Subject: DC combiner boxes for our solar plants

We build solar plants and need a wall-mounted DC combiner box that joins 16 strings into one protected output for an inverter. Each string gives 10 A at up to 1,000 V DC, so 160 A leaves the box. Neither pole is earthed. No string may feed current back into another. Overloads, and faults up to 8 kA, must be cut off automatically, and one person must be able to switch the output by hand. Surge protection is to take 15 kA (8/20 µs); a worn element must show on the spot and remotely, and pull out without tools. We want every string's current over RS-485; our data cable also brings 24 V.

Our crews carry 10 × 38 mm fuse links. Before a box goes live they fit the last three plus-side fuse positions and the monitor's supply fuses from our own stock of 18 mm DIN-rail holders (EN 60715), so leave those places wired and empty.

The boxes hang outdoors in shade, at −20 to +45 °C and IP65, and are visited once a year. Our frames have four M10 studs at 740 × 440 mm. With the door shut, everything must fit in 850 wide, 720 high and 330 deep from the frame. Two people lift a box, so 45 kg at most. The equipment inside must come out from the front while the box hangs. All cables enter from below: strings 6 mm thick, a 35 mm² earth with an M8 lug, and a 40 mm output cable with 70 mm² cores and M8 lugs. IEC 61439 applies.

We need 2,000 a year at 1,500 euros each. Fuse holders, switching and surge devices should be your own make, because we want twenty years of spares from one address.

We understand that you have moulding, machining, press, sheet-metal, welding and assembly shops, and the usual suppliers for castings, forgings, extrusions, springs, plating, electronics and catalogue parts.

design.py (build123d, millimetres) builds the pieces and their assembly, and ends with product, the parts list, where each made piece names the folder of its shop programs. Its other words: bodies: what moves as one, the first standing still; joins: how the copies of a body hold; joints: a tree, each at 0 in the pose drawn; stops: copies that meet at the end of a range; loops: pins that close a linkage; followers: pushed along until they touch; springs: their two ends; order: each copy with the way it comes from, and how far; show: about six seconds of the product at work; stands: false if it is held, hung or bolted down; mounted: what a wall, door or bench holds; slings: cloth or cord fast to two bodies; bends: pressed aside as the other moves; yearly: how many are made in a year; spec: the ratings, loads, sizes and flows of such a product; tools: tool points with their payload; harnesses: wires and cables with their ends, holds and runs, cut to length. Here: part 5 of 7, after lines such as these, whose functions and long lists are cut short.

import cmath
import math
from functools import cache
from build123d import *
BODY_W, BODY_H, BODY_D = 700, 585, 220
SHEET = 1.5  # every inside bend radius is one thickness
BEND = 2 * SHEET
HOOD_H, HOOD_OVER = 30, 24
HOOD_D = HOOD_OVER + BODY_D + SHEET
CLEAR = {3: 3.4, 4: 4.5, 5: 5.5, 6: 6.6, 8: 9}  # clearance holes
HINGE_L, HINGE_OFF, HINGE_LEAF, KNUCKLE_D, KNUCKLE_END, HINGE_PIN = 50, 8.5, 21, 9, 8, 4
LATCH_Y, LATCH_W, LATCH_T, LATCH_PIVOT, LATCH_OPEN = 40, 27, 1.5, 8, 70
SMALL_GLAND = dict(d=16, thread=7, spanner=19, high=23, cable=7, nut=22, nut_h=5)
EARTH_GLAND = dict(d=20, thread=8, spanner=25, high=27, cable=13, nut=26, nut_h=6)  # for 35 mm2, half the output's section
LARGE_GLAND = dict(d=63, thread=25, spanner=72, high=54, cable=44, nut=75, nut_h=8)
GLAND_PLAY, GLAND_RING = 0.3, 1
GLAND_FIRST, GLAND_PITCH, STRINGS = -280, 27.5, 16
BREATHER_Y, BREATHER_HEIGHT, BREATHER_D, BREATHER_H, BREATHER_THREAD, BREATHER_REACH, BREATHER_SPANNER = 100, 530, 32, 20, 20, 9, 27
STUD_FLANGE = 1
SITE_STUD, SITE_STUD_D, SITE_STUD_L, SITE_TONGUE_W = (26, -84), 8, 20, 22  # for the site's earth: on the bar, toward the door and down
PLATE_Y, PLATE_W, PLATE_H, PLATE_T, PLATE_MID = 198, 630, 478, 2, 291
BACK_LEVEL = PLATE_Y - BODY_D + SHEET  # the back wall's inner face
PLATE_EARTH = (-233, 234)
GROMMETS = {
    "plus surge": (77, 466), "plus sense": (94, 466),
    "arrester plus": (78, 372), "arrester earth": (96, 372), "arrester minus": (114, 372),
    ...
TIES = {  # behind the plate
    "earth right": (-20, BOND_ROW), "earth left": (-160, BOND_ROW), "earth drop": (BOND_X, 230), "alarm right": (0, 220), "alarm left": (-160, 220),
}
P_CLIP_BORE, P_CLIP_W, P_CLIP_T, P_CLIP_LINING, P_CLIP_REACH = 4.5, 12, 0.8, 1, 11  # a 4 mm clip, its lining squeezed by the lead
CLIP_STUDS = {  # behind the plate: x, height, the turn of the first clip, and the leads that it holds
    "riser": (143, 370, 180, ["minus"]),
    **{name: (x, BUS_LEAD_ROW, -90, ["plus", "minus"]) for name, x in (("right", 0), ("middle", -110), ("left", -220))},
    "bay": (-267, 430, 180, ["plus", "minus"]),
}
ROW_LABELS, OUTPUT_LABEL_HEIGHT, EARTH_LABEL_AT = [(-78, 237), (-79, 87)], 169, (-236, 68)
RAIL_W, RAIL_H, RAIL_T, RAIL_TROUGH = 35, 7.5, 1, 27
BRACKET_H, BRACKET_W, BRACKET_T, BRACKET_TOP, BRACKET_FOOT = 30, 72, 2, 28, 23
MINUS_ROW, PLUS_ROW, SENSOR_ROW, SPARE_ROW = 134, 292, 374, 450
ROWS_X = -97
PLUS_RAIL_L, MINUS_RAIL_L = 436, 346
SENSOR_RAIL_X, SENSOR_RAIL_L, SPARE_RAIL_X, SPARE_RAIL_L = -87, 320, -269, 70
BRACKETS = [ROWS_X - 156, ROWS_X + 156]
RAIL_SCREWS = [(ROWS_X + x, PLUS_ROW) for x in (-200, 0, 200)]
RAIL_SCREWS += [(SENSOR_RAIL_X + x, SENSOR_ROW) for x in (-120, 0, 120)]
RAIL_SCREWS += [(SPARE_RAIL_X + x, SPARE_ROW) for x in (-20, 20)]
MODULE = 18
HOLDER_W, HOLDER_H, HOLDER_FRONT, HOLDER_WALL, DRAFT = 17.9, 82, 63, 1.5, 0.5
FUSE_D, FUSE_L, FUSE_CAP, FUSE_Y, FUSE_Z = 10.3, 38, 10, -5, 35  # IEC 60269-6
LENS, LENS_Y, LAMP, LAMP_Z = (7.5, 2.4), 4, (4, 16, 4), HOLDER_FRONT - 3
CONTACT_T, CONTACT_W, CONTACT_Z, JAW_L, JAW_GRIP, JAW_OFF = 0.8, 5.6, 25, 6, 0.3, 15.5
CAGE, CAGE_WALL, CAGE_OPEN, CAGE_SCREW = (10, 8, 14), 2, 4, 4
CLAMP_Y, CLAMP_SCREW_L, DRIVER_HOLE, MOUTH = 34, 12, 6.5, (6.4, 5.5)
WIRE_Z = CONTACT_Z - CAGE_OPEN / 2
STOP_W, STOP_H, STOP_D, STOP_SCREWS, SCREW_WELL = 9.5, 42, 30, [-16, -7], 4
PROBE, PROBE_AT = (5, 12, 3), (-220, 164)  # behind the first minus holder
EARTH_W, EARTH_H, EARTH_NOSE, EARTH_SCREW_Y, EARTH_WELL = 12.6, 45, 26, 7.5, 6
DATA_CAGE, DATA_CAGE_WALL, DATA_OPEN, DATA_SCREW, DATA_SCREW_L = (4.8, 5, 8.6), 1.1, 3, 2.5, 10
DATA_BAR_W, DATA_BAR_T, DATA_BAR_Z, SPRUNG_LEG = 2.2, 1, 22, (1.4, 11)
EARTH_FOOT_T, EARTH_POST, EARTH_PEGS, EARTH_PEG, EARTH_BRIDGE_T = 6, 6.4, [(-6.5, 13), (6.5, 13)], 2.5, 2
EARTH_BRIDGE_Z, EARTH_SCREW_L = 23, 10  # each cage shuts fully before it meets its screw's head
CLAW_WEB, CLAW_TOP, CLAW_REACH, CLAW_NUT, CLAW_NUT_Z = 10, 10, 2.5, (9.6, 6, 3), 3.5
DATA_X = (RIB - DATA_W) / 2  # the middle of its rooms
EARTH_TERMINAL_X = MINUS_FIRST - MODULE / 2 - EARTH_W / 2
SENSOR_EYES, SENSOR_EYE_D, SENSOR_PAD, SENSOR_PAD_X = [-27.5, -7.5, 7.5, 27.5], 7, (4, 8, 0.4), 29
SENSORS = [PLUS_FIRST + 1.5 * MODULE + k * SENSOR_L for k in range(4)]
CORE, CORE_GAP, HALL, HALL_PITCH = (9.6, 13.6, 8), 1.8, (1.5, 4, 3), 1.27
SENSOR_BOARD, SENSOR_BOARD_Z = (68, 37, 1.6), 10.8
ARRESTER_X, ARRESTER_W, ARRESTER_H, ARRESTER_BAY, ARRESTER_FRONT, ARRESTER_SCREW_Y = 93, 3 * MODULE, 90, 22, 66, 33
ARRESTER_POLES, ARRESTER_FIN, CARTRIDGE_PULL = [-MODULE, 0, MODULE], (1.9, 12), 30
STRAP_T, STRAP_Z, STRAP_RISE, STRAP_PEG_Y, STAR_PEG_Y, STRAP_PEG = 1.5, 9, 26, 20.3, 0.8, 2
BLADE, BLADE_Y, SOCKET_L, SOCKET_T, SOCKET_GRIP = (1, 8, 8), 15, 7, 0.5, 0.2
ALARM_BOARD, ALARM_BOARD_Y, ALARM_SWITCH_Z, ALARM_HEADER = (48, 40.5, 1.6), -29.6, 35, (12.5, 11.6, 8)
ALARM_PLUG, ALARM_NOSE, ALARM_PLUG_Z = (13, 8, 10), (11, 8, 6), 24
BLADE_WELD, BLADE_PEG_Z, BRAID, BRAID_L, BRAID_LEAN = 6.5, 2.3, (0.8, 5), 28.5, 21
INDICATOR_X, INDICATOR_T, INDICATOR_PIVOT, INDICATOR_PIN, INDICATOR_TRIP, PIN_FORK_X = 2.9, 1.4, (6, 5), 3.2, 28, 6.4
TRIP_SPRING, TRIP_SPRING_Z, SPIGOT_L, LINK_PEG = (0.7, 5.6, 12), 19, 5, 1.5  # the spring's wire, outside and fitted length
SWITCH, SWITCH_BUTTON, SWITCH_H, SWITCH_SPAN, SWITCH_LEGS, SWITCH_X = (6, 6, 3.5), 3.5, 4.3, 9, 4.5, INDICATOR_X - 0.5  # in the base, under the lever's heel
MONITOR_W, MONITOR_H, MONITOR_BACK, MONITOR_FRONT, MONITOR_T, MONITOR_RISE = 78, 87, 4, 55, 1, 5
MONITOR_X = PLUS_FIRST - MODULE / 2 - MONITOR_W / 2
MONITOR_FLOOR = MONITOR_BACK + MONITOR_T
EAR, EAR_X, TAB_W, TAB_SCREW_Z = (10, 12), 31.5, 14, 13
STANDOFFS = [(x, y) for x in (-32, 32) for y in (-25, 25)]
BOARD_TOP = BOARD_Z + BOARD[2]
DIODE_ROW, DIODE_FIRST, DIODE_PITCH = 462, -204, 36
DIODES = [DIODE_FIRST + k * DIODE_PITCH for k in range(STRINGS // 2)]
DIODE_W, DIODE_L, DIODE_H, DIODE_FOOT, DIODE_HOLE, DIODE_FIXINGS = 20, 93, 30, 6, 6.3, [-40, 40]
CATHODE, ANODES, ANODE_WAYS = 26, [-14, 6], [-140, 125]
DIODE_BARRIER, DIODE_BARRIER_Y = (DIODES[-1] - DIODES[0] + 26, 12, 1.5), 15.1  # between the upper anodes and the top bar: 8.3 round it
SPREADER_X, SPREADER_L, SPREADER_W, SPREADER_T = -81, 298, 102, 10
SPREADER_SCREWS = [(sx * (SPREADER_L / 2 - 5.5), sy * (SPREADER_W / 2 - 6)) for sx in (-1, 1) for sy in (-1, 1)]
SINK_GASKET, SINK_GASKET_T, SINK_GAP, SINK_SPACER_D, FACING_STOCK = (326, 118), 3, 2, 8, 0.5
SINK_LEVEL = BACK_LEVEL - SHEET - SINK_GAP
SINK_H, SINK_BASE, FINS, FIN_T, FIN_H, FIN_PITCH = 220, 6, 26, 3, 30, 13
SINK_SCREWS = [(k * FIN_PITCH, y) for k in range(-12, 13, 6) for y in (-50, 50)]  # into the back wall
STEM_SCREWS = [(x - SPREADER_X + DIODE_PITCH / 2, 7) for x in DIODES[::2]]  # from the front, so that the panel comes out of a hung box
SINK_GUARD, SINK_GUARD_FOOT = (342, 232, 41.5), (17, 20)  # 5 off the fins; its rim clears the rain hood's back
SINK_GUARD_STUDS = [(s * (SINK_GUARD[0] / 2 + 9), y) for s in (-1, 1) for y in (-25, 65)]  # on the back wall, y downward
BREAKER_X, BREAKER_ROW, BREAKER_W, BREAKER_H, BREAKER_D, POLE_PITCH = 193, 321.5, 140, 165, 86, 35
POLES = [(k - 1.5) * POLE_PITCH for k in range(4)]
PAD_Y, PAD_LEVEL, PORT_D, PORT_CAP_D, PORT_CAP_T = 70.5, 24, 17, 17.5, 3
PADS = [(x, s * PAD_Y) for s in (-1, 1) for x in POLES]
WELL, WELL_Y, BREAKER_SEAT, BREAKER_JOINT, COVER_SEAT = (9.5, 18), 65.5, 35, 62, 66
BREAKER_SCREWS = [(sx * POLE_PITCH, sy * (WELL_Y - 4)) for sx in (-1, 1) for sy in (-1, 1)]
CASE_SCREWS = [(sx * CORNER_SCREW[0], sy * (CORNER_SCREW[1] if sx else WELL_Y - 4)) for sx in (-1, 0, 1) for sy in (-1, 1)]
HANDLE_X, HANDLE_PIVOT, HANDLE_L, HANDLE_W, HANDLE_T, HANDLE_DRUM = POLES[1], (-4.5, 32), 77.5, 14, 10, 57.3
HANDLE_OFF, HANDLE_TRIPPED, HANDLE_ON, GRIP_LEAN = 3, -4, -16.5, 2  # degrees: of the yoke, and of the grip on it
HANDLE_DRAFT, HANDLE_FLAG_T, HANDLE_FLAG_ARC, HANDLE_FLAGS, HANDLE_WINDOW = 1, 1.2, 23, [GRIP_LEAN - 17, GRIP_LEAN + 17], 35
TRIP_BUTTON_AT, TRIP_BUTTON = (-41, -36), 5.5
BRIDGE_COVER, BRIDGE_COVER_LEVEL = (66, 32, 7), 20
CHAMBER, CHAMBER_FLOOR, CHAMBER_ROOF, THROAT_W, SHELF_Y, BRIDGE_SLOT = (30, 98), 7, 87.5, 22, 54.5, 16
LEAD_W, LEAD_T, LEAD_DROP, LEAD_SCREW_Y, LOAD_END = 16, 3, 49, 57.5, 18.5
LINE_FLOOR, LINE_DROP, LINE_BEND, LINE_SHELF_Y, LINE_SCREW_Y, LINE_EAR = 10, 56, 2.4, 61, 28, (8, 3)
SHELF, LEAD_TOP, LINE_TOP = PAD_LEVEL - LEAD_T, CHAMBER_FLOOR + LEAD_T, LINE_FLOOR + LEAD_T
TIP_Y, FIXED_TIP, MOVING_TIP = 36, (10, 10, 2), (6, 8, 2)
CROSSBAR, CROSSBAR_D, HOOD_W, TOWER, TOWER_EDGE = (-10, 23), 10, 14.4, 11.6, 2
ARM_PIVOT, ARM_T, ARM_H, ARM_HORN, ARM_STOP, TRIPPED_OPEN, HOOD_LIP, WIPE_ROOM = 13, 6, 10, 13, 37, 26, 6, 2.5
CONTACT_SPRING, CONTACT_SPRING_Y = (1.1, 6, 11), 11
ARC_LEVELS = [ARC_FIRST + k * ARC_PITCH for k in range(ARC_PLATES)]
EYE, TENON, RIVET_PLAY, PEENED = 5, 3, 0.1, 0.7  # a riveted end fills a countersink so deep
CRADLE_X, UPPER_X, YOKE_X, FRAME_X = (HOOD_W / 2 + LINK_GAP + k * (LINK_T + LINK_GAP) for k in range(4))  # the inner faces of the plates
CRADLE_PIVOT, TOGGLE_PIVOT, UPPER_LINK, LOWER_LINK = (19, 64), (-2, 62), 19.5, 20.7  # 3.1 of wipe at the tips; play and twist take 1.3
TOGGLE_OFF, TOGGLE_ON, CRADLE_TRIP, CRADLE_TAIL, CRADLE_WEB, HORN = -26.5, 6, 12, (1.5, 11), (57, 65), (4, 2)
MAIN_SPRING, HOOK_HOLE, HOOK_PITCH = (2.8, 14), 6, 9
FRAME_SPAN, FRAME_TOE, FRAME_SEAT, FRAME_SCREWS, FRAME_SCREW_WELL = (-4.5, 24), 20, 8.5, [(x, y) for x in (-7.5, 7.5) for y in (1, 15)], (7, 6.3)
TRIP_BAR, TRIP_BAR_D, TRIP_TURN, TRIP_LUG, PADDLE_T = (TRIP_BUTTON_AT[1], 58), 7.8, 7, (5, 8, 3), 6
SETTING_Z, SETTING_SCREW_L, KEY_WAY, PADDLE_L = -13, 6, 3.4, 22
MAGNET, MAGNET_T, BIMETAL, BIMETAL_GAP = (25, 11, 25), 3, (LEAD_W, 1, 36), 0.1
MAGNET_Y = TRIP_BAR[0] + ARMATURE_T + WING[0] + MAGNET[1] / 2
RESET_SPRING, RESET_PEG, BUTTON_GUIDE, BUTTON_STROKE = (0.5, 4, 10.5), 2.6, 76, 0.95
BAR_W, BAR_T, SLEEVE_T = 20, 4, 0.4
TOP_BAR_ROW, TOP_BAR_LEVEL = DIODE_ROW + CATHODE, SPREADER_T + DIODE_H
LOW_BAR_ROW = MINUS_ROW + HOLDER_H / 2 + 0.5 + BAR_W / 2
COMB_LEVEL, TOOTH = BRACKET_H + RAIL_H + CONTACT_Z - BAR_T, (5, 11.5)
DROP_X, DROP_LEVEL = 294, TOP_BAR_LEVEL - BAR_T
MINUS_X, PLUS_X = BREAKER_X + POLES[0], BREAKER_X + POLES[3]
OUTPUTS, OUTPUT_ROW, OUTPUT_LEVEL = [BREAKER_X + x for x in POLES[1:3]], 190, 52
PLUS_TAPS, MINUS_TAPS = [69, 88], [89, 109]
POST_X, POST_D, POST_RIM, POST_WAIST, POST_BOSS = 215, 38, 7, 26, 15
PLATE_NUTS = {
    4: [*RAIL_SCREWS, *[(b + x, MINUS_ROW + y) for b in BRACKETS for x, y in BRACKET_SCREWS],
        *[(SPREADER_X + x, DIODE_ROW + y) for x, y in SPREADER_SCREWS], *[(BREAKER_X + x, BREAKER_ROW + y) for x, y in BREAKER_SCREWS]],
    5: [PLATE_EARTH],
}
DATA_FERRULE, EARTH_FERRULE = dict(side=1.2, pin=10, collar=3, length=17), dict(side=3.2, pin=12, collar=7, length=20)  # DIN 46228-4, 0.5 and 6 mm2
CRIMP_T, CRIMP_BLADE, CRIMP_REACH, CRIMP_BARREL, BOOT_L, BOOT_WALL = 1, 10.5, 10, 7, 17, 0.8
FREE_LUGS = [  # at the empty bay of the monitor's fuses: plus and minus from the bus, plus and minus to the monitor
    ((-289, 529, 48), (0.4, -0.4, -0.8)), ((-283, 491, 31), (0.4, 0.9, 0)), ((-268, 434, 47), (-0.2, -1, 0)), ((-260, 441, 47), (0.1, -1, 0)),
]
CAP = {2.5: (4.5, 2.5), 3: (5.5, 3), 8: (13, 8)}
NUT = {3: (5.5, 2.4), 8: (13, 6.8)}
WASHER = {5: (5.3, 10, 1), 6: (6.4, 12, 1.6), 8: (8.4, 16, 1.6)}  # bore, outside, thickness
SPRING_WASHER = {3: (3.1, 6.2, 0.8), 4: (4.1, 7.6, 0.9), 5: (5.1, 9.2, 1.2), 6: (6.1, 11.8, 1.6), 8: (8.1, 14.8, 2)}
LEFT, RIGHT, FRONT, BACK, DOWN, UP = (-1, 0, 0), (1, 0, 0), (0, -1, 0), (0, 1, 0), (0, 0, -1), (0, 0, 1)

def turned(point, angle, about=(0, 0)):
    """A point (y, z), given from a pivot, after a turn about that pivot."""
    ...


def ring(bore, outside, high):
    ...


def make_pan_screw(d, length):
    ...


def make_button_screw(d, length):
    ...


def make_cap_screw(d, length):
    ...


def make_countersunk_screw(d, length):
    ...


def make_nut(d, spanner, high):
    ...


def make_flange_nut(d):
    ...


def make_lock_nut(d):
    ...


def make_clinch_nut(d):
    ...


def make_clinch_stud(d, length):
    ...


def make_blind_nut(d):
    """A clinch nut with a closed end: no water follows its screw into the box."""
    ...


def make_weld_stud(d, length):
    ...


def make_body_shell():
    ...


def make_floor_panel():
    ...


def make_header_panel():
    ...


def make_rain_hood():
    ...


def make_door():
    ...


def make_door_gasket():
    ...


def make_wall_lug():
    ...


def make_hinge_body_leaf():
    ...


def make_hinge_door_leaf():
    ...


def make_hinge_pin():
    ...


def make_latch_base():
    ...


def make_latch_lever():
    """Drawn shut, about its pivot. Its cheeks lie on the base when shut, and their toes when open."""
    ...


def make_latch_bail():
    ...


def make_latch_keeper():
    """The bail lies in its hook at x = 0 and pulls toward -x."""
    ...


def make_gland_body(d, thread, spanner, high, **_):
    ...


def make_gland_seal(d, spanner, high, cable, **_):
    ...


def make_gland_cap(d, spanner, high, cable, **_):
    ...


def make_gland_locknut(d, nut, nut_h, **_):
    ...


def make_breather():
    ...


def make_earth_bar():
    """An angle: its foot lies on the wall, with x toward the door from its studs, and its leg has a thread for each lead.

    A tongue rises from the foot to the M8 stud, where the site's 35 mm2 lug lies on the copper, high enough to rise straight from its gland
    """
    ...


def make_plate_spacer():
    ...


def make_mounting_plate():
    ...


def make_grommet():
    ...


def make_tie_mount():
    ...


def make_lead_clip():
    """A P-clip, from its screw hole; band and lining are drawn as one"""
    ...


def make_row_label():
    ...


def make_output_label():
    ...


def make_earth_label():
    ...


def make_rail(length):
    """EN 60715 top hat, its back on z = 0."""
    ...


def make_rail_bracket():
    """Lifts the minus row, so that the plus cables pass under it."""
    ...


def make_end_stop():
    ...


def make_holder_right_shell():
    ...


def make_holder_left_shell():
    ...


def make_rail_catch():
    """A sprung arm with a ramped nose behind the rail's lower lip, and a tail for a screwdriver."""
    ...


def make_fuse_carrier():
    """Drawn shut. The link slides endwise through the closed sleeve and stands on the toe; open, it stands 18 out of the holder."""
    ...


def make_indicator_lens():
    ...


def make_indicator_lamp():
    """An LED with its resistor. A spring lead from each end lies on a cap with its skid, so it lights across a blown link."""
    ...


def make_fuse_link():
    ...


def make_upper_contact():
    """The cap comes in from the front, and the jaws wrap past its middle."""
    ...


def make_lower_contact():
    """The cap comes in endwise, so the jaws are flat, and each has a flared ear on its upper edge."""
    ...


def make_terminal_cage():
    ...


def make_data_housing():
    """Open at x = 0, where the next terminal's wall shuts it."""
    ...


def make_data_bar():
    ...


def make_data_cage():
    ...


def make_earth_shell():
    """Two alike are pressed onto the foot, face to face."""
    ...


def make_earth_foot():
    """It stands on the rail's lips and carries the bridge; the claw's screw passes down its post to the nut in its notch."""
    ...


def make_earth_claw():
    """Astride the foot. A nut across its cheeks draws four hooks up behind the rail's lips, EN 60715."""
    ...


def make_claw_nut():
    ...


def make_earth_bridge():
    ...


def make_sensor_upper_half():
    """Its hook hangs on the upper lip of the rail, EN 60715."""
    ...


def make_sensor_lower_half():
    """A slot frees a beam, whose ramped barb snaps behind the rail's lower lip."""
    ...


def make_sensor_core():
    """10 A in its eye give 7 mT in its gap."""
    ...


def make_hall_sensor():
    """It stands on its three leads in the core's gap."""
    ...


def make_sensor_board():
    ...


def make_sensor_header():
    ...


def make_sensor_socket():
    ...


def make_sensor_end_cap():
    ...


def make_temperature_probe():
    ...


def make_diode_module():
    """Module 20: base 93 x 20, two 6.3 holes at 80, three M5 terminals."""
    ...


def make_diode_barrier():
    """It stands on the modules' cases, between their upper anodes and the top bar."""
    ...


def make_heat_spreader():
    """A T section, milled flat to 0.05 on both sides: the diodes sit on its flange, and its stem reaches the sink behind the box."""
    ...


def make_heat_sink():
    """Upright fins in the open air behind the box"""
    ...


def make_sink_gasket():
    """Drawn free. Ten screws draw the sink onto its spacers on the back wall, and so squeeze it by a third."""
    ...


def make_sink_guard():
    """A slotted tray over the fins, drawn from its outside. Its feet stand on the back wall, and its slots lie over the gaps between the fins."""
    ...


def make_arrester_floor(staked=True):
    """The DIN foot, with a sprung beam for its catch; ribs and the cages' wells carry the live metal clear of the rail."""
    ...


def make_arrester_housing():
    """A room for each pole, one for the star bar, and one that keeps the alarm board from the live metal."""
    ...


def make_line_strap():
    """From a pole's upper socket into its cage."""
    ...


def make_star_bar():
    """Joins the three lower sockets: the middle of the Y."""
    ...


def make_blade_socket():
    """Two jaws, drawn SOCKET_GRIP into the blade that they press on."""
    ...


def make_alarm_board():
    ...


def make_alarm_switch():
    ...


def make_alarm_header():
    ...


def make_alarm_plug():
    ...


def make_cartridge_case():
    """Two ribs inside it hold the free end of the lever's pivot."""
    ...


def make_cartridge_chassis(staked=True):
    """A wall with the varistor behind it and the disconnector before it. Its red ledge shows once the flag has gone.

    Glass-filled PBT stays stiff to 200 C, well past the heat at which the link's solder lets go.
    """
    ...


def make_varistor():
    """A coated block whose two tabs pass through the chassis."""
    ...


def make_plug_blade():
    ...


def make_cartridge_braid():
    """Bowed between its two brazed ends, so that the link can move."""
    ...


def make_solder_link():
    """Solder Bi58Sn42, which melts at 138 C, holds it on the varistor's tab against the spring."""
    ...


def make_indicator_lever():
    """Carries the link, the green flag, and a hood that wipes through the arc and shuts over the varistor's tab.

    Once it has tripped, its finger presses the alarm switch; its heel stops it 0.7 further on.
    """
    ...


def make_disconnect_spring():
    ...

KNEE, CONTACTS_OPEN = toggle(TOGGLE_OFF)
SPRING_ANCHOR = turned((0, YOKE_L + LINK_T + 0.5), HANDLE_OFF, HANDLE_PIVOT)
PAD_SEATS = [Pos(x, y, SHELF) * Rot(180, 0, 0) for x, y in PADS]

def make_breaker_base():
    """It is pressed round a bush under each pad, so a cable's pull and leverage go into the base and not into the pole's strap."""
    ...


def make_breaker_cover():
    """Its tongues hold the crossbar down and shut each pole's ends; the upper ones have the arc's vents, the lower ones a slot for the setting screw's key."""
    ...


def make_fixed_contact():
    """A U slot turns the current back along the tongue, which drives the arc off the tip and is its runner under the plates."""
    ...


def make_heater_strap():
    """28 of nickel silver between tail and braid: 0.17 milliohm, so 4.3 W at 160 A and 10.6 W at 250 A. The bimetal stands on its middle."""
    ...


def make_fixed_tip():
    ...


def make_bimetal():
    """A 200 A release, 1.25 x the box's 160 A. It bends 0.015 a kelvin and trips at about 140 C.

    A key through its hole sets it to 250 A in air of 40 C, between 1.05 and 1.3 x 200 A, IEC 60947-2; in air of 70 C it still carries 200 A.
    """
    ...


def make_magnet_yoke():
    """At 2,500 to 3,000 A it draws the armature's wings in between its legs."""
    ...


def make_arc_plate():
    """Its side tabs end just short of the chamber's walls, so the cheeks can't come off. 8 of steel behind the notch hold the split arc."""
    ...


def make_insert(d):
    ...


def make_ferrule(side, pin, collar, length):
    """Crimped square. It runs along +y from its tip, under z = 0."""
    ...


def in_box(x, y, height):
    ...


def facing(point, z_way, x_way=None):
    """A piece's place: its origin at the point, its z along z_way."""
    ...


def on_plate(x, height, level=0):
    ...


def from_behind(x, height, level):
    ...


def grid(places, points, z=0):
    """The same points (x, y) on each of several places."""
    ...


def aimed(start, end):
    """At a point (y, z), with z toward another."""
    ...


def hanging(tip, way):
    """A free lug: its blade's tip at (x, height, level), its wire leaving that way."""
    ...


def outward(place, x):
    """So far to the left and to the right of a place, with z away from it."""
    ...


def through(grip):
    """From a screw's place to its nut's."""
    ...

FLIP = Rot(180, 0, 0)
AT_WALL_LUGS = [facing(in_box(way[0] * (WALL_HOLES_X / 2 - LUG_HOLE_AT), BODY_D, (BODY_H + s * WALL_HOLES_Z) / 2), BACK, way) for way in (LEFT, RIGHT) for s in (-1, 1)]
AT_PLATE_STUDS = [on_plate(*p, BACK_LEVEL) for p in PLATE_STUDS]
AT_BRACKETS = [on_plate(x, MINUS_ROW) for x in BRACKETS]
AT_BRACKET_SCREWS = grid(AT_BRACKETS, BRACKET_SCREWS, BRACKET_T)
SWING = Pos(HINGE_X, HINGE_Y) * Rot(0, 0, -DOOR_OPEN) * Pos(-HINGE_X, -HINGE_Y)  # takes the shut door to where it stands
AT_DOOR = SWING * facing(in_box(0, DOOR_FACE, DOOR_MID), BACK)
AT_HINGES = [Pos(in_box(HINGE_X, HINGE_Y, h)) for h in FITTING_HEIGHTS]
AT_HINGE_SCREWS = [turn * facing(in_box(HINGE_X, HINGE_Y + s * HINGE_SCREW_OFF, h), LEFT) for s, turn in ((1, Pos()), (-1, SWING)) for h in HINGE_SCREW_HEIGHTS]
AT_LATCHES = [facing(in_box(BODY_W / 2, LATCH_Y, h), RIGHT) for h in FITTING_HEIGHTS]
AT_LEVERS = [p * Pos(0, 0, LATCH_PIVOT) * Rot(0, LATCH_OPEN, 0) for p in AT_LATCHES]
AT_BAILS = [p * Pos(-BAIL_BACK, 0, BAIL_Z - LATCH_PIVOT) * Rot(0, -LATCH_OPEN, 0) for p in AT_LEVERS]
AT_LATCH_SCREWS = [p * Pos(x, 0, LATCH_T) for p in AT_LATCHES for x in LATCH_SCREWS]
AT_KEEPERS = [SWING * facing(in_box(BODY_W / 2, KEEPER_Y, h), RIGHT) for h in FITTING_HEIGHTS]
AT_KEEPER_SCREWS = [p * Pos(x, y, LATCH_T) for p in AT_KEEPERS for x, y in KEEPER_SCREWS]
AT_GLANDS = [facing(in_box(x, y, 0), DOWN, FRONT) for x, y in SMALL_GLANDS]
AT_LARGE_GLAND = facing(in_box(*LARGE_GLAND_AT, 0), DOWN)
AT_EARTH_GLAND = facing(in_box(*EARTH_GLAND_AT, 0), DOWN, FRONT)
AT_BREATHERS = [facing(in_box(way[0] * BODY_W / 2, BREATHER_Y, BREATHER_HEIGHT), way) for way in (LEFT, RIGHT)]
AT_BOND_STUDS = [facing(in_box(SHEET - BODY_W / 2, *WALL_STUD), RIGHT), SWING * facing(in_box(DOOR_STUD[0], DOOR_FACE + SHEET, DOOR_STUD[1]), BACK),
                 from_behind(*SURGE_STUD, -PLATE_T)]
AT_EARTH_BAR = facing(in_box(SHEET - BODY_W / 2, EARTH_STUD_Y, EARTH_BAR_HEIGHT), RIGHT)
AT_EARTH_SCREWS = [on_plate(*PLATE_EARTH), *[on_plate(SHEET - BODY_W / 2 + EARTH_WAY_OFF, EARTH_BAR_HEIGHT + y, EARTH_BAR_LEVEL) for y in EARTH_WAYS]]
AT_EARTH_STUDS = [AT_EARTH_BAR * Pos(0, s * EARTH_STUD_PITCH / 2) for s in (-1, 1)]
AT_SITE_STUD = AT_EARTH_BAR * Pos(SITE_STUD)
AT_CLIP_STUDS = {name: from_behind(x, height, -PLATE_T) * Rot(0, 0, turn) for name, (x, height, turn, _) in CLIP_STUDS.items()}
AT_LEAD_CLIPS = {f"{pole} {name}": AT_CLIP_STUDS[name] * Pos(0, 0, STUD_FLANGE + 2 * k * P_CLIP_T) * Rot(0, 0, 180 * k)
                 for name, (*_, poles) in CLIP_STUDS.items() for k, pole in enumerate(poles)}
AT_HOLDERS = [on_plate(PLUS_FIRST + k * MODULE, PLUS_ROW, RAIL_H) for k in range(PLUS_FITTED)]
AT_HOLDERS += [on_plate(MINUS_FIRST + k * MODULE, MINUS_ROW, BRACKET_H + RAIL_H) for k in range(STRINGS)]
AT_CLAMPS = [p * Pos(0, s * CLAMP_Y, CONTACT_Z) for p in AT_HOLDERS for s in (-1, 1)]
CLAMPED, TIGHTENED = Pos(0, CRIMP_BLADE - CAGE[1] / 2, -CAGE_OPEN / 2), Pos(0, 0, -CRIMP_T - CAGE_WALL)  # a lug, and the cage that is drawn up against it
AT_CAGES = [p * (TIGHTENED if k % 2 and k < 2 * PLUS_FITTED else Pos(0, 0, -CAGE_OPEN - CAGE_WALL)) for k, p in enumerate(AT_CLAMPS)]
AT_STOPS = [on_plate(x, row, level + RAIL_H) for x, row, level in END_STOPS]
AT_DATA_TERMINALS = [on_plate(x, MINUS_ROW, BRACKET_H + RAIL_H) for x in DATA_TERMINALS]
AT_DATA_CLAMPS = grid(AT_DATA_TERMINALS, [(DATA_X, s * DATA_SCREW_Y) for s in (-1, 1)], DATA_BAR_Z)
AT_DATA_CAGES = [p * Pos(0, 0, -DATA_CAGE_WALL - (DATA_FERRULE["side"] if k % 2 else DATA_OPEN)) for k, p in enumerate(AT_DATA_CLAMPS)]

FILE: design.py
AT_DATA_FERRULES = grid(AT_DATA_CLAMPS[1::2], [(0, -DATA_CAGE[1] / 2)])
AT_EARTH_TERMINAL = on_plate(EARTH_TERMINAL_X, MINUS_ROW, BRACKET_H + RAIL_H)
AT_EARTH_CLAMPS = grid([AT_EARTH_TERMINAL], [(0, s * EARTH_SCREW_Y) for s in (-1, 1)], EARTH_BRIDGE_Z)
AT_EARTH_CAGES = [p * Pos(0, 0, -CAGE_WALL - gap) for p, gap in zip(AT_EARTH_CLAMPS, (CAGE_OPEN, EARTH_FERRULE["side"]))]
AT_EARTH_FERRULE = AT_EARTH_CLAMPS[1] * Pos(0, -CAGE[1] / 2)
AT_RAIL_SCREWS = [on_plate(*p, RAIL_T) for p in RAIL_SCREWS] + [on_plate(x, MINUS_ROW, BRACKET_H + RAIL_T) for x in BRACKETS]
AT_SENSORS = [on_plate(x, SENSOR_ROW, RAIL_H) for x in SENSORS]
AT_EYES = grid(AT_SENSORS, [(x, 0) for x in SENSOR_EYES])
AT_PROBE = on_plate(*PROBE_AT, BRACKET_T)
AT_SPREADER = on_plate(SPREADER_X, DIODE_ROW)
AT_SINK = from_behind(SPREADER_X, DIODE_ROW, SINK_LEVEL)
AT_SINK_GUARD = on_plate(SPREADER_X, DIODE_ROW, BACK_LEVEL - SHEET - BEND - SINK_GUARD[2])
AT_GUARD_STUDS = grid([from_behind(SPREADER_X, DIODE_ROW, BACK_LEVEL - SHEET)], SINK_GUARD_STUDS)
AT_SPREADER_SCREWS = grid([AT_SPREADER], SPREADER_SCREWS, SPREADER_T)
AT_SINK_SCREWS, AT_STEM_SCREWS = grid([AT_SINK], SINK_SCREWS, SINK_BASE), grid([AT_SPREADER], STEM_SCREWS, SPREADER_T)
AT_DIODES = [on_plate(x, DIODE_ROW, SPREADER_T) for x in DIODES]
AT_DIODE_BARRIER = on_plate((DIODES[0] + DIODES[-1]) / 2, DIODE_ROW + DIODE_BARRIER_Y, SPREADER_T + DIODE_H - 3 + DIODE_BARRIER[1] / 2) * Rot(90, 0, 0)
AT_DIODE_FEET = grid(AT_DIODES, [(0, y) for y in DIODE_FIXINGS], DIODE_FOOT)
AT_ANODES = [p * Pos(0, y, DIODE_H) for p in AT_DIODES for y in ANODES]
AT_CATHODES = [p * Pos(0, CATHODE, DIODE_H + BAR_T) for p in AT_DIODES]
AT_ARRESTER = on_plate(ARRESTER_X, PLUS_ROW, RAIL_H)
AT_WAYS = [AT_ARRESTER * Pos(x, 0) for x in ARRESTER_POLES]
AT_CARTRIDGES = grid(AT_WAYS, [(0, 0)], ARRESTER_BAY)
AT_TRIP_SPRINGS = [p * Pos(INDICATOR_X, INDICATOR_PIVOT[0], TRIP_SPRING_Z) * Rot(-90, 0, 0) for p in AT_CARTRIDGES]
AT_ARRESTER_CLAMPS = grid(AT_WAYS, [(0, ARRESTER_SCREW_Y)], CONTACT_Z)
AT_BLADE_LUGS = [p * CLAMPED for p in (*[AT_CLAMPS[1] * Pos(k * MODULE, 0) for k in range(STRINGS)], *AT_ARRESTER_CLAMPS)]
AT_SMALL_LUGS = [hanging(*lug) for lug in FREE_LUGS]
AT_BRAIDS = [p * Pos(BLADE[0] / 2, -BLADE_Y, BLADE_WELD) * Rot(-BRAID_LEAN, 0, 0) for p in AT_CARTRIDGES]
BLADES = [(0, -BLADE_Y), (0, BLADE_Y)]
AT_ALARM_PLUG = AT_ARRESTER * Pos(MODULE, -(ARRESTER_H + ALARM_PLUG[1]) / 2, ALARM_PLUG_Z)
AT_MONITOR = on_plate(MONITOR_X, PLUS_ROW + MONITOR_RISE, RAIL_H)
AT_COVER_SCREWS = [AT_MONITOR * Pos(0, s * MONITOR_H / 2, TAB_SCREW_Z) * Rot(-90 * s, 0, 0) for s in (-1, 1)]
AT_BOARD = AT_MONITOR * Pos(0, 0, BOARD_TOP)
AT_STANDOFFS = grid([AT_MONITOR], STANDOFFS, MONITOR_FLOOR)
AT_BREAKER = on_plate(BREAKER_X, BREAKER_ROW)

AT_POLES = [AT_BREAKER * Pos(x, 0) for x in POLES]
AT_FRAME = AT_BREAKER * Pos(HANDLE_X, 0)
AT_HANDLE = AT_FRAME * Pos(0, *HANDLE_PIVOT) * Rot(HANDLE_OFF, 0, 0)
AT_OFF_FLAG, AT_ON_FLAG = (AT_HANDLE * Rot(at, 0, 0) for at in HANDLE_FLAGS)
AT_CROSSBAR = AT_BREAKER * Pos(0, *CROSSBAR) * Rot(CONTACTS_OPEN, 0, 0)
AT_ARMS = [AT_CROSSBAR * Pos(x, ARM_PIVOT) for x in POLES]
AT_CONTACT_SPRINGS = grid(AT_ARMS, [(0, CONTACT_SPRING_Y)], ARM_H / 2)
AT_UPPER_LINKS = AT_FRAME * Pos(0, *TOGGLE_PIVOT) * Rot(TOGGLE_OFF, 0, 0)
AT_LOWER_LINKS = AT_FRAME * aimed(KNEE, turned((ARM_PIVOT, 0), CONTACTS_OPEN, CROSSBAR)) * FLIP
AT_MAIN_SPRING = AT_FRAME * aimed(KNEE, SPRING_ANCHOR) * Pos(0, 0, -(EYE + MAIN_SPRING[0]) / 2) * Rot(0, 0, 90)
AT_PIVOT_RIVETS = outward(AT_UPPER_LINKS, UPPER_X) + outward(AT_HANDLE, FRAME_X)
AT_TRIP_BAR = AT_BREAKER * Pos(0, *TRIP_BAR)
AT_BRIDGE_COVERS = [AT_BREAKER * Pos(s * POLE_PITCH, BREAKER_H / 2, BREAKER_JOINT) * Rot(-90 - DRAFT, 0, 0) * Pos(0, BREAKER_JOINT - BRIDGE_COVER_LEVEL) for s in (-1, 1)]
AT_BIMETALS = grid(AT_POLES, [(0, LEAD_T / 2 - LEAD_DROP)])
AT_SETTING_SCREWS = [p * Pos(0, BIMETAL[1] + BIMETAL_GAP + CAP[3][1], TRIP_BAR[1] + SETTING_Z) * Rot(90, 0, 0) for p in AT_BIMETALS]
AT_STRAP_SCREWS = grid(AT_POLES, [(0, LINE_SCREW_Y)], LINE_TOP) + grid(AT_POLES, [(0, -LEAD_SCREW_Y)], PAD_LEVEL)
AT_FRAME_SCREWS = [p * FLIP for p in grid([AT_FRAME], FRAME_SCREWS, FRAME_SCREW_WELL[1])]
AT_BREAKER_SCREWS = grid([AT_BREAKER], BREAKER_SCREWS, BREAKER_SEAT)
AT_RESET_SPRING = AT_TRIP_BAR * Pos(TRIP_BUTTON_AT[0], -TRIP_LUG[1], -TRIP_LUG[2] / 2 - RESET_SPRING[2])
AT_PADS = [AT_BREAKER * Pos(x, y, PAD_LEVEL) for x, y in PADS]
AT_TOP_BAR = on_plate(0, TOP_BAR_ROW, TOP_BAR_LEVEL)
AT_DROP_BAR = on_plate(DROP_X, LOW_BAR_ROW, DROP_LEVEL) * Rot(0, 0, 90)
AT_COMB = on_plate(0, LOW_BAR_ROW, COMB_LEVEL)
AT_TAPS = [AT_TOP_BAR * Pos(x, 0) for x in PLUS_TAPS] + [AT_COMB * Pos(x, 0) for x in MINUS_TAPS]
RINGED = Pos(0, CRIMP_REACH, CAGE_OPEN / 2)  # from the face under a ring lug to its place
AT_DIODE_LUGS = [p * Rot(0, 0, ANODE_WAYS[k % 2]) * RINGED for k, p in enumerate(AT_ANODES)]
AT_TAP_LUGS = [p * Pos(0, 0, BAR_T) * Rot(0, 0, 180 * (k < 2)) * RINGED for k, p in enumerate(AT_TAPS)]
LAPS = [  # the back of each M8 joint, and the copper that it grips
    (on_plate(DROP_X, TOP_BAR_ROW, DROP_LEVEL), 2 * BAR_T),
    (on_plate(DROP_X, LOW_BAR_ROW, DROP_LEVEL), 2 * BAR_T),
    (on_plate(PLUS_X, LOW_BAR_ROW, DROP_LEVEL), 2 * BAR_T),
    (on_plate(MINUS_X, LOW_BAR_ROW, COMB_LEVEL - BAR_T), 2 * BAR_T),
    *[(on_plate(x, OUTPUT_ROW, OUTPUT_LEVEL), BAR_T) for x in OUTPUTS],
]
AT_LAP_FACES = [p * Pos(0, 0, grip) for p, grip in LAPS]
AT_POST_SCREWS = [from_behind(POST_X, TOP_BAR_ROW, -PLATE_T), AT_TOP_BAR * Pos(POST_X, 0, BAR_T)]
WASHER_5, WASHER_6, WASHER_8 = (WASHER[d][2] for d in (5, 6, 8))
SPRING_3, SPRING_4, SPRING_5, SPRING_6, SPRING_8 = (thick for *_, thick in SPRING_WASHER.values())

if __name__ == "__main__":
    def copies(piece, places, then=Pos()):
        return [place * then * piece for place in places]

    assembly = Compound(children=[
        Pos(in_box(0, 0, 0)) * make_body_shell(),  # Body shell-1
        Pos(in_box(0, 0, 0)) * make_floor_panel(),  # Floor panel-1
        facing(in_box(0, 0, BODY_H), DOWN, LEFT) * make_header_panel(),  # Header panel-1
        facing(in_box(0, HOOD_D / 2 - HOOD_OVER, BODY_H + SHEET), DOWN) * make_rain_hood(),  # Rain hood-1
        *copies(make_wall_lug(), AT_WALL_LUGS),  # Wall lug
        *copies(make_weld_stud(6, 30), AT_PLATE_STUDS),  # Plate stud
        *copies(make_plate_spacer(), AT_PLATE_STUDS),  # Plate spacer
        *copies(make_flange_nut(6), AT_PLATE_STUDS, Pos(0, 0, -BACK_LEVEL)),  # Plate nut
        *copies(make_weld_stud(6, 12), AT_EARTH_STUDS),  # Earth stud
        AT_EARTH_BAR * make_earth_bar(),  # Earth bar-1
        *copies(make_flange_nut(6), AT_EARTH_STUDS, Pos(0, 0, BAR_T)),  # Earth nut
        AT_SITE_STUD * make_clinch_stud(SITE_STUD_D, SITE_STUD_L),  # Site earth stud-1
        AT_SITE_STUD * Pos(0, 0, BAR_T) * ring(*WASHER[8]),  # Site earth washer-1
        AT_SITE_STUD * Pos(0, 0, BAR_T + WASHER_8) * ring(*SPRING_WASHER[8]),  # Site earth lock washer-1
        AT_SITE_STUD * Pos(0, 0, BAR_T + WASHER_8 + SPRING_8) * make_nut(8, *NUT[8]),  # Site earth nut-1
        *copies(make_weld_stud(6, 16), AT_BOND_STUDS),  # Bonding stud
        *copies(ring(*WASHER[6]), AT_BOND_STUDS, Pos(0, 0, STUD_FLANGE)),  # Bonding washer
        *copies(make_flange_nut(6), AT_BOND_STUDS, Pos(0, 0, STUD_FLANGE + WASHER_6)),  # Bonding nut
        *copies(make_gland_body(**SMALL_GLAND), AT_GLANDS),  # Gland body
        *copies(make_gland_seal(**SMALL_GLAND), AT_GLANDS),  # Gland seal
        *copies(make_gland_cap(**SMALL_GLAND), AT_GLANDS),  # Gland cap
        *copies(make_gland_locknut(**SMALL_GLAND), AT_GLANDS, through(SHEET)),  # Gland locknut
        AT_EARTH_GLAND * make_gland_body(**EARTH_GLAND),  # Earth gland body-1
        AT_EARTH_GLAND * make_gland_seal(**EARTH_GLAND),  # Earth gland seal-1
        AT_EARTH_GLAND * make_gland_cap(**EARTH_GLAND),  # Earth gland cap-1
        AT_EARTH_GLAND * through(SHEET) * make_gland_locknut(**EARTH_GLAND),  # Earth gland locknut-1
        AT_LARGE_GLAND * make_gland_body(**LARGE_GLAND),  # Output gland body-1
        AT_LARGE_GLAND * make_gland_seal(**LARGE_GLAND),  # Output gland seal-1
        AT_LARGE_GLAND * make_gland_cap(**LARGE_GLAND),  # Output gland cap-1
        AT_LARGE_GLAND * through(SHEET) * make_gland_locknut(**LARGE_GLAND),  # Output gland locknut-1
        *copies(make_breather(), AT_BREATHERS),  # Breather
        *copies(ring(BREATHER_THREAD, BREATHER_SPANNER, GLAND_RING), AT_BREATHERS),  # Breather seal
        *copies(make_nut(BREATHER_THREAD, 26, 6), AT_BREATHERS, through(SHEET)),  # Breather locknut

        AT_DOOR * make_door(),  # Door-1
        AT_DOOR * Pos(0, 0, SHEET) * make_door_gasket(),  # Door gasket-1
        *copies(make_hinge_body_leaf(), AT_HINGES),  # Hinge body leaf
        *copies(make_hinge_door_leaf(), [SWING * p for p in AT_HINGES]),  # Hinge door leaf
        *copies(make_hinge_pin(), AT_HINGES),  # Hinge pin
        *copies(make_countersunk_screw(5, 14), AT_HINGE_SCREWS[:4]),  # Hinge wall screw
        *copies(make_blind_nut(5), AT_HINGE_SCREWS[:4], through(HINGE_OFF + SHEET)),  # Hinge blind nut
        *copies(make_countersunk_screw(5, 16), AT_HINGE_SCREWS[4:]),  # Hinge screw
        *copies(make_flange_nut(5), AT_HINGE_SCREWS[4:], through(HINGE_OFF + SHEET)),  # Hinge nut
        *copies(make_latch_base(), AT_LATCHES),  # Latch base
        *copies(make_latch_lever(), AT_LEVERS),  # Latch lever
        *copies(make_latch_bail(), AT_BAILS),  # Latch bail
        *copies(ring(*SPRING_WASHER[4]), AT_LATCH_SCREWS),  # Latch lock washer
        *copies(make_pan_screw(4, 8), AT_LATCH_SCREWS, Pos(0, 0, SPRING_4)),  # Latch screw
        *copies(make_blind_nut(4), AT_LATCH_SCREWS, through(LATCH_T + SHEET)),  # Latch nut
        *copies(make_latch_keeper(), AT_KEEPERS),  # Latch keeper
        *copies(make_pan_screw(3, 8), AT_KEEPER_SCREWS),  # Keeper screw
        *copies(make_lock_nut(3), AT_KEEPER_SCREWS, through(LATCH_T + SHEET)),  # Keeper nut

        on_plate(0, 0) * make_mounting_plate(),  # Mounting plate-1
        *copies(make_clinch_nut(4), [from_behind(*p, -PLATE_T) for p in PLATE_NUTS[4]]),  # Plate clinch nut
        from_behind(*PLATE_EARTH, -PLATE_T) * make_clinch_nut(5),  # Earth clinch nut-1
        *copies(make_row_label(), [on_plate(*p) for p in ROW_LABELS]),  # Row label
        *copies(make_output_label(), [on_plate(x, OUTPUT_LABEL_HEIGHT) for x in OUTPUTS]),  # Output label
        on_plate(*EARTH_LABEL_AT) * make_earth_label(),  # Earth label-1
        *copies(make_grommet(), [on_plate(*p) for p in GROMMETS.values()]),  # Grommet
        *copies(make_tie_mount(), [from_behind(*p, -PLATE_T) for p in TIES.values()]),  # Tie mount
        *copies(make_weld_stud(5, 12), AT_CLIP_STUDS.values()),  # Clip stud
        *copies(make_lead_clip(), AT_LEAD_CLIPS.values()),  # Lead clip
        *copies(make_flange_nut(5), [AT_LEAD_CLIPS[f"minus {name}"] for name in CLIP_STUDS], Pos(0, 0, 2 * P_CLIP_T)),  # Clip nut
        *copies(ring(*WASHER[5]), AT_EARTH_SCREWS),  # Earth washer
        *copies(ring(*SPRING_WASHER[5]), AT_EARTH_SCREWS, Pos(0, 0, WASHER_5)),  # Earth lock washer
        *copies(make_pan_screw(5, 8), AT_EARTH_SCREWS, Pos(0, 0, WASHER_5 + SPRING_5)),  # Earth screw
        *copies(make_rail_bracket(), AT_BRACKETS),  # Rail bracket
        *copies(make_clinch_nut(4), AT_BRACKETS, Pos(0, 0, BRACKET_H) * through(BRACKET_T)),  # Bracket nut
        *copies(ring(*SPRING_WASHER[4]), AT_BRACKET_SCREWS),  # Bracket lock washer
        *copies(make_pan_screw(4, 8), AT_BRACKET_SCREWS, Pos(0, 0, SPRING_4)),  # Bracket screw
        on_plate(ROWS_X, PLUS_ROW) * make_rail(PLUS_RAIL_L),  # Plus rail-1
        on_plate(ROWS_X, MINUS_ROW, BRACKET_H) * make_rail(MINUS_RAIL_L),  # Minus rail-1
        on_plate(SENSOR_RAIL_X, SENSOR_ROW) * make_rail(SENSOR_RAIL_L),  # Sensor rail-1
        on_plate(SPARE_RAIL_X, SPARE_ROW) * make_rail(SPARE_RAIL_L),  # Spare rail-1
        *copies(ring(*SPRING_WASHER[4]), AT_RAIL_SCREWS),  # Rail lock washer
        *copies(make_button_screw(4, 6), AT_RAIL_SCREWS, Pos(0, 0, SPRING_4)),  # Rail screw
        *copies(make_end_stop(), AT_STOPS),  # End stop
        *copies(make_pan_screw(3, 8), grid(AT_STOPS, [(0, y) for y in STOP_SCREWS], STOP_D - SCREW_WELL)),  # End stop screw

        *copies(make_data_housing(), AT_DATA_TERMINALS),  # Data housing
        *copies(make_data_bar(), AT_DATA_TERMINALS, Pos(DATA_X, 0, DATA_BAR_Z)),  # Data bar
        *copies(make_data_cage(), AT_DATA_CAGES),  # Data cage
        *copies(make_cap_screw(DATA_SCREW, DATA_SCREW_L), AT_DATA_CLAMPS, Pos(0, 0, DATA_BAR_T + DATA_SCREW_L)),  # Data screw
        *copies(make_ferrule(**DATA_FERRULE), AT_DATA_FERRULES),  # Data ferrule
        *copies(make_earth_shell(), [AT_EARTH_TERMINAL, AT_EARTH_TERMINAL * Rot(0, 0, 180)]),  # Earth shell
        AT_EARTH_TERMINAL * make_earth_foot(),  # Earth foot-1
        AT_EARTH_TERMINAL * make_earth_claw(),  # Earth claw-1
        AT_EARTH_TERMINAL * Pos(0, 0, EARTH_BRIDGE_Z) * make_earth_bridge(),  # Earth bridge-1
        AT_EARTH_TERMINAL * Pos(0, 0, CLAW_NUT_Z) * make_claw_nut(),  # Claw nut-1
        AT_EARTH_TERMINAL * Pos(0, 0, EARTH_BRIDGE_Z + EARTH_BRIDGE_T) * ring(*SPRING_WASHER[3]),  # Claw lock washer-1
        AT_EARTH_TERMINAL * Pos(0, 0, EARTH_BRIDGE_Z + EARTH_BRIDGE_T + SPRING_3) * make_pan_screw(3, 25),  # Claw screw-1
        *copies(make_terminal_cage(), AT_EARTH_CAGES),  # Earth cage
        *copies(make_pan_screw(4, EARTH_SCREW_L), AT_EARTH_CLAMPS, Pos(0, 0, EARTH_BRIDGE_T + EARTH_SCREW_L)),  # Earth cage screw
        AT_EARTH_FERRULE * make_ferrule(**EARTH_FERRULE),  # Earth ferrule-1

        *copies(make_holder_left_shell(), AT_HOLDERS),  # Holder left shell
        *copies(make_holder_right_shell(), AT_HOLDERS),  # Holder right shell
        *copies(make_rail_catch(), AT_HOLDERS),  # Rail catch
        *copies(make_upper_contact(), AT_HOLDERS),  # Upper contact
        *copies(make_lower_contact(), AT_HOLDERS),  # Lower contact
        *copies(make_terminal_cage(), AT_CAGES),  # Terminal cage
        *copies(make_pan_screw(4, CLAMP_SCREW_L), AT_CLAMPS, Pos(0, 0, CONTACT_T + CLAMP_SCREW_L)),  # Cage screw
        *copies(make_fuse_carrier(), AT_HOLDERS),  # Fuse carrier
        *copies(make_indicator_lamp(), AT_HOLDERS),  # Indicator lamp
        *copies(make_indicator_lens(), AT_HOLDERS, Pos(0, LENS_Y, HOLDER_FRONT)),  # Indicator lens
        *copies(make_fuse_link(), AT_HOLDERS, Pos(0, FUSE_Y, FUSE_Z) * Rot(90, 0, 0)),  # Fuse link

        *copies(make_sensor_upper_half(), AT_SENSORS),  # Sensor upper half
        *copies(make_sensor_lower_half(), AT_SENSORS, Rot(0, 0, 180)),  # Sensor lower half
        *copies(make_sensor_core(), AT_EYES, Pos(0, CORE[2] / 2, WIRE_Z) * Rot(90, 0, 0)),  # Sensor core
        *copies(make_sensor_board(), AT_SENSORS, Pos(0, 0, SENSOR_BOARD_Z)),  # Sensor board
        *copies(make_hall_sensor(), AT_EYES),  # Hall sensor
        *copies(make_sensor_header(), AT_SENSORS),  # Sensor header
        *copies(make_sensor_socket(), AT_SENSORS),  # Sensor socket
        AT_SENSORS[-1] * make_sensor_end_cap(),  # Sensor end cap-1
        AT_PROBE * make_temperature_probe(),  # Temperature probe-1

        AT_SPREADER * make_heat_spreader(),  # Heat spreader-1
        *copies(ring(*SPRING_WASHER[4]), AT_SPREADER_SCREWS),  # Spreader lock washer
        *copies(make_pan_screw(4, 16), AT_SPREADER_SCREWS, Pos(0, 0, SPRING_4)),  # Spreader screw
        AT_SINK * make_heat_sink(),  # Heat sink-1
        AT_SINK * FLIP * make_sink_gasket(),  # Sink gasket-1
        *copies(ring(CLEAR[4], SINK_SPACER_D, SINK_GAP), AT_SINK_SCREWS, through(SINK_BASE)),  # Sink spacer
        *copies(make_blind_nut(4), AT_SINK_SCREWS, through(SINK_BASE + SINK_GAP + SHEET)),  # Sink nut
        *copies(ring(*SPRING_WASHER[4]), AT_SINK_SCREWS),  # Sink lock washer
        *copies(make_pan_screw(4, 14), AT_SINK_SCREWS, Pos(0, 0, SPRING_4)),  # Sink screw
        *copies(make_weld_stud(5, 12), AT_GUARD_STUDS),  # Guard stud
        AT_SINK_GUARD * make_sink_guard(),  # Sink guard-1
        *copies(make_flange_nut(5), AT_GUARD_STUDS, Pos(0, 0, SHEET)),  # Guard nut
        *copies(make_countersunk_screw(5, 45), AT_STEM_SCREWS),  # Stem screw
        *copies(make_diode_module(), AT_DIODES),  # Diode module
        *copies(ring(*WASHER[5]), AT_DIODE_FEET),  # Module washer
        *copies(ring(*SPRING_WASHER[5]), AT_DIODE_FEET, Pos(0, 0, WASHER_5)),  # Module lock washer
        *copies(make_pan_screw(5, 16), AT_DIODE_FEET, Pos(0, 0, WASHER_5 + SPRING_5)),  # Module screw
        AT_DIODE_BARRIER * make_diode_barrier(),  # Diode barrier-1
        *copies(ring(*WASHER[5]), AT_ANODES, Pos(0, 0, CRIMP_T)),  # Anode washer
        *copies(ring(*SPRING_WASHER[5]), AT_ANODES, Pos(0, 0, CRIMP_T + WASHER_5)),  # Anode lock washer
        *copies(make_pan_screw(5, 12), AT_ANODES, Pos(0, 0, CRIMP_T + WASHER_5 + SPRING_5)),  # Anode screw
        *copies(ring(*WASHER[5]), AT_CATHODES),  # Cathode washer
        *copies(ring(*SPRING_WASHER[5]), AT_CATHODES, Pos(0, 0, WASHER_5)),  # Cathode lock washer
        *copies(make_pan_screw(5, 14), AT_CATHODES, Pos(0, 0, WASHER_5 + SPRING_5)),  # Cathode screw

        AT_ARRESTER * make_arrester_floor(),  # Arrester floor-1
        AT_ARRESTER * make_arrester_housing(),  # Arrester housing-1
        *copies(make_line_strap(), AT_WAYS),  # Line strap
        AT_ARRESTER * Pos(0, -BLADE_Y, STRAP_Z) * make_star_bar(),  # Star bar-1
        *copies(make_blade_socket(), grid(AT_WAYS, BLADES, STRAP_Z + STRAP_T)),  # Blade socket
        *copies(make_terminal_cage(), AT_ARRESTER_CLAMPS, TIGHTENED),  # Arrester cage
        *copies(make_pan_screw(4, CLAMP_SCREW_L), AT_ARRESTER_CLAMPS, Pos(0, 0, STRAP_T + CLAMP_SCREW_L)),  # Arrester screw
        *copies(make_cartridge_case(), AT_CARTRIDGES),  # Cartridge case
        *copies(make_cartridge_chassis(), AT_CARTRIDGES),  # Cartridge chassis
        *copies(make_varistor(), AT_CARTRIDGES),  # Varistor
        *copies(make_plug_blade(), grid(AT_CARTRIDGES, BLADES)),  # Plug blade

        *copies(make_cartridge_braid(), AT_BRAIDS),  # Cartridge braid
        *copies(make_solder_link(), AT_CARTRIDGES),  # Solder link
        *copies(make_indicator_lever(), AT_CARTRIDGES),  # Indicator lever
        *copies(make_disconnect_spring(), AT_TRIP_SPRINGS),  # Disconnect spring
        AT_ARRESTER * Pos(0, ALARM_BOARD_Y - ALARM_BOARD[2], HOLDER_WALL + ALARM_BOARD[1] / 2) * Rot(-90, 0, 0) * make_alarm_board(),  # Alarm board-1
        *copies(make_alarm_switch(), AT_WAYS, Pos(SWITCH_X, ALARM_BOARD_Y, ALARM_SWITCH_Z) * Rot(-90, 0, 0)),  # Alarm switch
        AT_ARRESTER * Pos(MODULE, ALARM_BOARD_Y - ALARM_BOARD[2] - ALARM_HEADER[1] / 2, ALARM_PLUG_Z) * make_alarm_header(),  # Alarm header-1
        AT_ALARM_PLUG * make_alarm_plug(),  # Alarm terminal-1

        AT_BREAKER * make_breaker_base(),  # Breaker base-1
        AT_BREAKER * make_breaker_cover(),  # Breaker cover-1
        *copies(make_pan_screw(2.9, 13), grid([AT_BREAKER], CASE_SCREWS, COVER_SEAT)),  # Case screw
        *copies(make_insert(8), [AT_BREAKER * seat for seat in PAD_SEATS]),  # Pad nut
        *copies(make_fixed_contact(), AT_POLES),  # Fixed contact
        *copies(make_fixed_tip(), AT_POLES, Pos(0, TIP_Y, LINE_TOP)),  # Fixed tip
        *copies(make_heater_strap(), AT_POLES, Rot(0, 0, 180)),  # Heater strap
        *copies(make_pan_screw(2.9, 9.5), AT_STRAP_SCREWS),  # Strap screw
        *copies(make_bimetal(), AT_BIMETALS),  # Bimetal
        *copies(make_magnet_yoke(), AT_POLES, Pos(0, MAGNET_Y, CHAMBER_FLOOR - MAGNET_T) * Rot(0, 0, 90)),  # Magnet yoke
        *copies(make_arc_plate(), [p * Pos(0, 0, z) for p in AT_POLES for z in ARC_LEVELS]),  # Arc plate
